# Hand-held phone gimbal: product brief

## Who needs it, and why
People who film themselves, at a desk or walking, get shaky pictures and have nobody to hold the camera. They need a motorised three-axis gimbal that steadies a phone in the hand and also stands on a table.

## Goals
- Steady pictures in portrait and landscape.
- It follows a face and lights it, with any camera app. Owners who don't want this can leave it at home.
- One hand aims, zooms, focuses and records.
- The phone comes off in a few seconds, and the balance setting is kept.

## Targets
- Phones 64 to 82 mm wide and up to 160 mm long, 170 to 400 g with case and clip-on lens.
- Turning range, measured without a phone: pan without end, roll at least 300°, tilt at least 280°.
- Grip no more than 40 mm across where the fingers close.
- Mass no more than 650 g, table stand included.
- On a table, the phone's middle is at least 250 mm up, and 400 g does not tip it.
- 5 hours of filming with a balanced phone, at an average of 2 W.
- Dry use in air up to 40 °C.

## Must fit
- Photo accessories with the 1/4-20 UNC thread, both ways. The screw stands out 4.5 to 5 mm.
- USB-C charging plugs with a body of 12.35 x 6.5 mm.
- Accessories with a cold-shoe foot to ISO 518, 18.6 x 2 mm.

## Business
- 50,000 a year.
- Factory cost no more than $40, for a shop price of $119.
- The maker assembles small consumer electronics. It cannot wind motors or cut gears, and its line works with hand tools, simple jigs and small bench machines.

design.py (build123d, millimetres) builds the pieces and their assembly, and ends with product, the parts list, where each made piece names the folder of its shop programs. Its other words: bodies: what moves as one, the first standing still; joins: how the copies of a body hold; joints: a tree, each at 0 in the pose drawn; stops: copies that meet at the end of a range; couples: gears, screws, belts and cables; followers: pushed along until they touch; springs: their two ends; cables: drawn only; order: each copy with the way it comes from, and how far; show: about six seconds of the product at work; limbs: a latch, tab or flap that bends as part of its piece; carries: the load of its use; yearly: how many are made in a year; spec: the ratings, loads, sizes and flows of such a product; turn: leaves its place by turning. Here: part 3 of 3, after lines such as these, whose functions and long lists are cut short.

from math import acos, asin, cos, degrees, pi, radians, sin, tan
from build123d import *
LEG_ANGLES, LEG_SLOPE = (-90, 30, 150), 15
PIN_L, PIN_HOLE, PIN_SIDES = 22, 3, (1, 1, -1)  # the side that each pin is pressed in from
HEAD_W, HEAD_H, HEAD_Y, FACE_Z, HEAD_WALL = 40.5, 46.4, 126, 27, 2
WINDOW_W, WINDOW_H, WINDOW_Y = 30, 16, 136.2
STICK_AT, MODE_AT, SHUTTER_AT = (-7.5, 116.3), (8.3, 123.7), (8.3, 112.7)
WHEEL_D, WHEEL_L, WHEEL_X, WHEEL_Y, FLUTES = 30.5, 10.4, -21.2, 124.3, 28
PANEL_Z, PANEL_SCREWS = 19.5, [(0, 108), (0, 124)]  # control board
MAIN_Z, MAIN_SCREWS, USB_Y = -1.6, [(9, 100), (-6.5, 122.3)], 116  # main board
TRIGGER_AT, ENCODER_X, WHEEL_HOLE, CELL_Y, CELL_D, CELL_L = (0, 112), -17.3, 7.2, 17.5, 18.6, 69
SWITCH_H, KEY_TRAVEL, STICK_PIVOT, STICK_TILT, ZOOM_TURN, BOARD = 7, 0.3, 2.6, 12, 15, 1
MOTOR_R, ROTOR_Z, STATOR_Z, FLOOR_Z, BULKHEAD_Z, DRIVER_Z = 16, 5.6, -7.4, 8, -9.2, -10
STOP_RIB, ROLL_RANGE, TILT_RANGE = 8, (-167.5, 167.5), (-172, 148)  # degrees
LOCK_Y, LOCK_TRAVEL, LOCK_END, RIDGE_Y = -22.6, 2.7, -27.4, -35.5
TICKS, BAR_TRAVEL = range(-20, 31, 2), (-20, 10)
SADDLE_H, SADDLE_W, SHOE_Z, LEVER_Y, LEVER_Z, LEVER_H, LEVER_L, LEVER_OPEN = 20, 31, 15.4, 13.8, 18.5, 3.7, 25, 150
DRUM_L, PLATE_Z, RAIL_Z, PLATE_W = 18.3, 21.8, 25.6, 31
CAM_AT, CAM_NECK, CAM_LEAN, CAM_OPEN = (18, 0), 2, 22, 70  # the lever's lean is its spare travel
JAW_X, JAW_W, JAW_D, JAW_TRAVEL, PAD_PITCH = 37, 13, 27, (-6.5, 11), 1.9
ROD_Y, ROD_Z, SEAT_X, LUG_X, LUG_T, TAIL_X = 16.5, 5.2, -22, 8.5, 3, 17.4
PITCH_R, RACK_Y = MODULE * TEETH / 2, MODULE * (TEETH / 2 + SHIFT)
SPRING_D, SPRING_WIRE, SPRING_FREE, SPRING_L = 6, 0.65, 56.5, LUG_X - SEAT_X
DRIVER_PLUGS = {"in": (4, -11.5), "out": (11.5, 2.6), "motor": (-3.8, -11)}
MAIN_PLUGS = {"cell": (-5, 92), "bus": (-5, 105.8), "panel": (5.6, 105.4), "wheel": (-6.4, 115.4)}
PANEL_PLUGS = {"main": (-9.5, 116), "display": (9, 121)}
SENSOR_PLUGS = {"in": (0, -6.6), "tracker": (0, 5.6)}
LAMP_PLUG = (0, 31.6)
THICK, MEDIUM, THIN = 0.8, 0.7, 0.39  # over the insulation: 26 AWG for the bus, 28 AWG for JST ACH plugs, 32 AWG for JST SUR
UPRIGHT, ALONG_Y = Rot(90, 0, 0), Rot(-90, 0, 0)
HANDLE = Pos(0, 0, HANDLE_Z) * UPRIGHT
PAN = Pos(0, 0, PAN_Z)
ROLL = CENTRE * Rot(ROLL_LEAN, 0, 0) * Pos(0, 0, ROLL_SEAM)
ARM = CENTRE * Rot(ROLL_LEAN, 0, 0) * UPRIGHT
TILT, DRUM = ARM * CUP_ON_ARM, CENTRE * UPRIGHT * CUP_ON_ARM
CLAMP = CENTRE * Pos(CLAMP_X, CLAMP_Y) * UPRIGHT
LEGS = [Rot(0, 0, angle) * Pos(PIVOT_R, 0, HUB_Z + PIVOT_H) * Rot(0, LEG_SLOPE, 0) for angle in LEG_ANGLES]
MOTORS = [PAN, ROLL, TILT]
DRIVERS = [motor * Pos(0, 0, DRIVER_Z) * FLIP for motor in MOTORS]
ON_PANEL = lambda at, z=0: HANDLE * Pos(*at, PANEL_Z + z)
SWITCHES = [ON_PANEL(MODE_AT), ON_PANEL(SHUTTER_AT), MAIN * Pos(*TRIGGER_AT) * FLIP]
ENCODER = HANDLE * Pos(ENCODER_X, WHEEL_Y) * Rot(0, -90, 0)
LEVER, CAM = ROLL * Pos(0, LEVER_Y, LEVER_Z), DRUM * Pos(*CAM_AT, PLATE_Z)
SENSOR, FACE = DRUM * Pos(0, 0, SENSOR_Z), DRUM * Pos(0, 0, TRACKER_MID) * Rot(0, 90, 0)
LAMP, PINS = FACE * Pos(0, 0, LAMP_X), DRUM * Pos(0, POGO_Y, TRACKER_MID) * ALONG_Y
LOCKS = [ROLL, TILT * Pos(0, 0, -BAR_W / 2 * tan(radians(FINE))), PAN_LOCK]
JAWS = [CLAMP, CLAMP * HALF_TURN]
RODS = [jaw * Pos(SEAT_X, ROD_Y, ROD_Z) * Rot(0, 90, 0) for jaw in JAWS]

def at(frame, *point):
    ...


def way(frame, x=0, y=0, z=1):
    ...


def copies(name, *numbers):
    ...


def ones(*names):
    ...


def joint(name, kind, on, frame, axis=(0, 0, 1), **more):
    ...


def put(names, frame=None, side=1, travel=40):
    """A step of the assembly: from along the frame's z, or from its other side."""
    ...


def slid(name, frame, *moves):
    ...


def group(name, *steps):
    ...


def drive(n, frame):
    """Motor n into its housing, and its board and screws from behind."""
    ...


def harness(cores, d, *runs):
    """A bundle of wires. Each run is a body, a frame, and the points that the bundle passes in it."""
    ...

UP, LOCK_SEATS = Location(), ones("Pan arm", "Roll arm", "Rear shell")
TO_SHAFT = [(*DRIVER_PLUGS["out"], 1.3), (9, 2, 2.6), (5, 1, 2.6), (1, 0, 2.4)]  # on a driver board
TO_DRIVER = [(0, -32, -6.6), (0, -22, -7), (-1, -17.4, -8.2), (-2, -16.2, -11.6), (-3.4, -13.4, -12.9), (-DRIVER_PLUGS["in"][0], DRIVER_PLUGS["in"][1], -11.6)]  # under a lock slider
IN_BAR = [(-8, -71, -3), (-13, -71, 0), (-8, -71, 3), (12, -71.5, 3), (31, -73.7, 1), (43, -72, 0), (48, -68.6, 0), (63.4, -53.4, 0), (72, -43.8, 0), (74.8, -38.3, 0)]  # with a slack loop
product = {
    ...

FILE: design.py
    "joints": [
        # The motors hold by their current alone; switched off, each axis swings free until its lock is shut
        joint("pan", "hinge", "handle", PAN, holds_by=["Motor stator-1", "Motor rotor-1"]),
        joint("roll", "hinge", "pan", ROLL, range=ROLL_RANGE, holds_by=["Motor stator-2", "Motor rotor-2"]),
        # The lever is held shut by its thread, under the disc spring's load, and stopped both ways by the shoe's recess
        joint("lever", "screw", "roll", LEVER, range=[0, LEVER_OPEN], pitch=0.5),
        # At its outer stop the arm's knee still rolls over the pan motor's cap, with 1.1 to spare
        joint("balance", "slide", "roll", ROLL * Pos(0, 0, FLOOR_Z), (1, 0, 0), range=BAR_TRAVEL, after={"lever": LEVER_OPEN}, holds_by=ones("Clamp shoe", "Roll arm")),
        joint("tilt", "hinge", "balance", DRUM, range=TILT_RANGE, holds_by=["Motor stator-3", "Motor rotor-3"]),
        # The release lever has no fixed stop at 0: it shuts until its cam is tight, up to 20 degrees sooner or later
        joint("release", "hinge", "tilt", CAM, range=[0, CAM_OPEN], holds_by=ones("Lever washer", "Release lever")),
        # The cam clamps the bracket in its seat; only on its way out is it in the hand
        joint("bracket", "slide", "tilt", DRUM * Pos(0, 0, PLATE_Z), (0, 1, 0), range=[0, 36], comes_out=True, after={"release": CAM_OPEN}, holds_by="hand"),
        joint("swivel", "hinge", "bracket", CLAMP, range=[0, 90], holds_by=ones("Swivel washer", "Bracket")),
        joint("pinion", "hinge", "swivel", CLAMP, range=[degrees(x / PITCH_R) for x in JAW_TRAVEL], holds_by="hand"),
        *[joint(name, "slide", "swivel", jaw * Pos(0, 0, ROD_Z), (-1, 0, 0), range=JAW_TRAVEL, holds_by="posed") for name, jaw in zip(("left jaw", "right jaw"), JAWS)],
        *[joint(f"{axis} lock", "slide", on, LOCKS[n] * Pos(0, LOCK_Y), (0, 1, 0), range=[0, LOCK_TRAVEL], holds_by=[f"Lock slider-{n + 1}", seat])
          for n, (axis, on, seat) in enumerate(zip(("roll", "tilt", "pan"), ("pan", "balance", "handle"), LOCK_SEATS))],
        *[joint(f"leg {n}", "hinge", "handle", leg, (0, 1, 0), range=[0, 90 - LEG_SLOPE], lifted=True, holds_by=[f"Wave washer-{n}", f"Leg-{n}"]) for n, leg in enumerate(LEGS, 1)],
        joint("wheel", "hinge", "handle", ENCODER, holds_by=ones("Encoder", "Encoder shaft")),
        joint("joystick", "ball", "handle", ON_PANEL(STICK_AT, STICK_PIVOT), range=[-STICK_TILT, STICK_TILT], holds_by=ones("Joystick", "Joystick stem")),  # it tilts two ways and does not turn
        joint("zoom", "hinge", "handle", ON_PANEL(SHUTTER_AT), range=[-ZOOM_TURN, ZOOM_TURN], holds_by=ones("Zoom switch", "Zoom switch rotor")),
        *[joint(name, "slide", "handle", SWITCHES[n], (0, 0, -1), range=[0, KEY_TRAVEL], holds_by=[f"Switch-{n + 1}", f"Switch plunger-{n + 1}"]) for n, name in enumerate(("mode", "shutter", "trigger"))],
    ],
    "stops": [
        *[{"joint": name, "at": end, "between": ones(a, b)} for name, ends, a, b in (
            ("roll", ROLL_RANGE, "Saddle", "Pan arm"), ("tilt", TILT_RANGE, "Tilt drum", "Roll arm"), ("balance", BAR_TRAVEL, "Roll arm", "Saddle"),
            ("release", (CAM_OPEN,), "Release lever", "Release plate"), ("bracket", (0,), "Bracket", "Release plate"), ("swivel", (0, 90), "Clamp body", "Bracket"),
            ("left jaw", JAW_TRAVEL, "Left jaw", "Clamp body"), ("right jaw", JAW_TRAVEL, "Right jaw", "Clamp body")) for end in ends],
        *[{"joint": f"leg {n}", "at": 0, "between": [f"Leg-{n}", "Hub-1"]} for n in (1, 2, 3)],
    ],

    "limbs": [{"name": f"detent {n}", "of": f"Lock slider-{n}", "box": [[-2.5, RIDGE_Y - 3, -5], [2.5, LOCK_END - 0.1, -1.8]],
               "at": at(lock, 0, LOCK_END, -3.8), "axis": way(lock, 1, 0, 0), "range": [0, 8]} for n, lock in enumerate(LOCKS, 1)],
    "followers": [{"joint": f"detent {n}", "between": [f"detent {n}", seat], "toward": -1} for n, seat in enumerate(LOCK_SEATS, 1)],
    "couples": [{"follows": name.lower(), "drive": "pinion", "ratio": radians(PITCH_R), "between": ones(name, "Pinion")} for name in ("Left jaw", "Right jaw")],
    "springs": [{"copy": f"Jaw spring-{n}", "from": ["swivel", at(RODS[n - 1], 0, 0, 0)], "to": [name, at(RODS[n - 1], 0, 0, SPRING_L)]} for n, name in enumerate(("left jaw", "right jaw"), 1)],

    # The bus has no plugs: its wires are threaded through the bores, then soldered into the boards
    "cables": [
        *harness(5, MEDIUM, ("handle", HANDLE, (-4, CELL_Y + CELL_L, 2), (-4.8, 88.5, 0.5), (*MAIN_PLUGS["cell"], MAIN_Z + 0.8))),
        *harness(4, THIN, ("handle", HANDLE, (*MAIN_PLUGS["panel"], MAIN_Z + 1.5), (4, 108, 6), (-7, 115, 11), (*PANEL_PLUGS["main"], PANEL_Z - 2.5))),
        *harness(4, THIN, ("handle", HANDLE, (0, WINDOW_Y - 5.3, FACE_Z - 2.6), (0, 130.6, 21), (1, 128, 16), (5, 123.5, 14), (*PANEL_PLUGS["display"], PANEL_Z - 2.5))),
        *harness(3, THIN, ("handle", HANDLE, (ENCODER_X + 5.5, WHEEL_Y - 3, 3), (-8.5, 118.5, 3.5), (*MAIN_PLUGS["wheel"], MAIN_Z + 1.5))),
        *harness(4, THICK, ("handle", HANDLE, (*MAIN_PLUGS["bus"], MAIN_Z + 0.4), (-5, 108, 2.5), (-2, 120, 8), (-1.5, 129, 13)), ("handle", PAN, (-3, -13, -13.6), TO_DRIVER[-1])),
        *harness(4, THICK, ("handle", DRIVERS[0], *TO_SHAFT, (0, 0, 2))),
        *harness(4, THICK, ("pan", PAN, (0, 0, 8.2), (0, 1.4, 10), (0, 6, 10.4), (0, 14, 9.6), (0, 17.3, 8.8), (0, 20.5, 9.4)), ("pan", ROLL, (0, -40, -6.8), *TO_DRIVER)),
        # In the cast arm the bus lies in a glass-braid sleeve against chafing, which is not drawn
        *harness(4, THICK, ("pan", DRIVERS[1], *TO_SHAFT, (0, 0, -1)), ("roll", ROLL, (0, 0, 6), (0, 0, 11)), ("balance", ARM, *IN_BAR), ("balance", TILT, *TO_DRIVER)),
        *harness(4, THICK, ("balance", DRIVERS[2], *TO_SHAFT, (0, 0, -1)), ("tilt", SENSOR, (0, 0, -2), (0, -0.4, 1.6), (0, -3.5, 2.8), (*SENSOR_PLUGS["in"], 1.4))),
        *harness(5, THIN, ("tilt", SENSOR, (*SENSOR_PLUGS["tracker"], 2.5), (0, 9, 4.2), (0, 14.5, 3.4), (0, 16.8, 0.8))),
        *harness(5, THIN, ("tilt", PINS, (0, 0, 3.2), (3, 0, 7), (11, 0, 9.5)), ("tilt", LAMP, (*LAMP_PLUG, -1.5))),
        *[core for body, motor in zip(("handle", "pan", "balance"), MOTORS)
          for core in harness(3, MEDIUM, (body, motor, (1.5, -15.9, -6), (2, -17, -8.2), (2.6, -16.2, -11.4), (-DRIVER_PLUGS["motor"][0], DRIVER_PLUGS["motor"][1], -12)))],
    ],
    "order": [
        put("Rear shell-1"), put("Trigger-1", HANDLE),
        group("main", put("Main board-1"), put("USB socket-1", HANDLE), put(["Switch-3", "Switch plunger-3"], HANDLE, -1)), put("@main", HANDLE), put(copies("Board screw", 1, 2), HANDLE),
        put(ones("Battery", "Tripod socket"), HANDLE), put(ones("Encoder", "Encoder shaft"), HANDLE),
        group("pan drive", put("Pan base-1"), *drive(1, PAN), put(ones("Slip ring", "Slip ring rotor"), PAN, -1)), put("@pan drive", HANDLE),
        group("controls", put("Control board-1"), *[put(names, HANDLE) for names in (
            ones("Switch", "Switch plunger"), ["Switch-2", "Switch plunger-2"], ones("Zoom switch", "Zoom switch rotor"), ones("Joystick", "Joystick stem"))]),
        group("front", put("Front shell-1"), put("Mode button-1", HANDLE, -1), put("@controls", HANDLE, -1), put(copies("Board screw", 3, 4), HANDLE, -1),
              *[put(name, HANDLE) for name in ones("Display", "Window", "Zoom ring", "Shutter button", "Joystick cap")]),
        put("@front", HANDLE), put(copies("Shell screw", 1, 2, 3, 4), HANDLE, -1),
        put("Grip sleeve-1", UP, -1, 110), put("Base cap-1", UP, -1), put("Wheel-1", ENCODER),
        put("Lock slider-3", UP, 1, 25), put("Pan hub-1", UP), put(copies("Rotor screw", 1, 2, 3, 4), UP),
        # The slip ring's leads are laid on the tongue and drawn into the roll motor's cup as the pan arm goes on
        group("pan arm", put("Pan arm-1"), slid("Lock slider-1", ROLL, (0, 22, 0), (0, 0, 30)), *drive(2, ROLL), put("Saddle-1", ROLL), put("Saddle insert-1", ROLL), put(copies("Rotor screw", 5, 6), ROLL)),
        put("@pan arm", UP), put(copies("Arm screw", 1, 2, 3, 4), ROLL, -1),
        # The bar's wires go in under its cover; their free ends pass down the saddle's post as the bar is laid in
        group("roll arm", put("Roll arm-1"), slid("Lock slider-2", TILT, (0, 22, 0), (0, 0, 30)), *drive(3, TILT),
              put("Arm cover-1", ARM, -1), put(copies("Bar screw", 1, 2, 3), ARM, -1), put("Tilt drum-1", DRUM, 1, 20), put(copies("Rotor screw", 7, 8, 9, 10), DRUM),
              put("Pin socket-1", UP), put("Sensor board-1", DRUM), put("Release plate-1", DRUM), put(copies("Plate screw", 1, 2, 3, 4), DRUM), put("Lever insert-1", DRUM)),
        slid("@roll arm", ROLL, (0, 1.2, 0), (0, 0, 40)), put("Clamp shoe-1", ROLL),
        *[put(name, ROLL, 1, 20) for name in ones("Disc spring", "Clamp screw", "Balance lever", "Keeper screw")],
        # The caps go on only when the whole bus is soldered and tested
        put("Motor cap-1", UP), put("Motor cap-2", ROLL, -1), put("Motor cap-3", TILT, -1), put("Balance weight-1", TILT, -1),
        # The thermal pad and the spreader are stuck on the lamp board's processor, and slide into the housing with it
        group("lamp", put("Lamp board-1"), put("Camera-1", FACE), *[put(name, FACE, -1) for name in ones("Processor", "Thermal pad", "Heat spreader")]),
        group("tracker", put("Tracker housing-1"), put("Pin plug-1", UP, -1), put("@lamp", DRUM, -1), put("Diffuser-1", DRUM, -1), put("Tracker cover-1", DRUM, -1),
              put(ones("Lens", "Light pipe"), FACE)),
        put("@tracker", UP),
        *[group(f"rod {n}", put(f"Guide rod-{n}"), put(f"Jaw spring-{n}", RODS[n - 1], 1, 50)) for n in (1, 2)],
        group("clamp", put("Clamp body-1"), put("Swivel insert-1", CLAMP, -1), put("@rod 1", CLAMP), put("@rod 2", CLAMP),
              *[put(name, CLAMP) for name in ones("Right jaw", "Pinion", "Left jaw", "Clamp cover")], put(copies("Cover screw", 1, 2), CLAMP), put("Back pad-1", CLAMP),
              put(copies("Jaw pad", 1, 2), CLAMP), *[put(name, CLAMP, -1) for name in ones("Bracket", "Swivel washer", "Swivel screw")]),
        put("@clamp", UP, 1, 50), slid("Release lever-1", DRUM, (0, 0, 10), (30, 0, 0)) | {"turn": {"at": at(CAM, 0, 0, 0), "axis": way(CAM), "angle": CAM_OPEN}},
        put("Lever washer-1", DRUM), put("Lever screw-1", DRUM),
        # The hub is moulded round the stud, not put on it, and the tripod is screwed into the handle
        group("tripod", put("Stud-1"), put("Hub-1", UP, -1), *[step for n, leg in enumerate(LEGS, 1) for step in (
            put(f"Leg-{n}", UP, -1), put(f"Wave washer-{n}", UP, -1), put(f"Leg pin-{n}", leg * ALONG_Y, PIN_SIDES[n - 1]), put(f"Foot-{n}", leg, -1))]),
        put("@tripod", UP, -1),
    ],
    "show": [
        {"light": True, "seconds": 0.5}, {"move": {"pinion": 175}, "seconds": 0.6}, {"move": {"pinion": 0}, "seconds": 0.5},
        {"move": {"pan": 50, "tilt": 35, "joystick.tilt": 10}, "seconds": 1}, {"move": {"pan": -50, "tilt": -35, "roll": 30, "joystick.tilt": -10}, "seconds": 1.3},
        {"move": {"pan": 0, "tilt": 0, "roll": 0, "joystick.tilt": 0, "wheel": 90}, "seconds": 0.8}, {"move": {"pan": 360}, "seconds": 2},
    ],
    "carries": [{"on": copies("Jaw pad", 1, 2), "newtons": 4}],  # a phone of 400 g
    "spec": {"size": [None, None, 332], "grams": 580, "mates": [["Tripod socket-1", "1/4-20"], ["Stud-1", "1/4-20"]], "volts": 3.7, "watts": 2, "run_hours": 6,
             # 39 N mm is a phone of 400 g that is 10 mm out of balance; 45 is what a motor holds for good, down to 3.3 V.
             "work": [{"drive": name, "by": "motor", "out": name, "travel": turn, "newtons": 39, "rated": 45} for name, turn in (("pan", 360), ("roll", 335), ("tilt", 320))]},
}
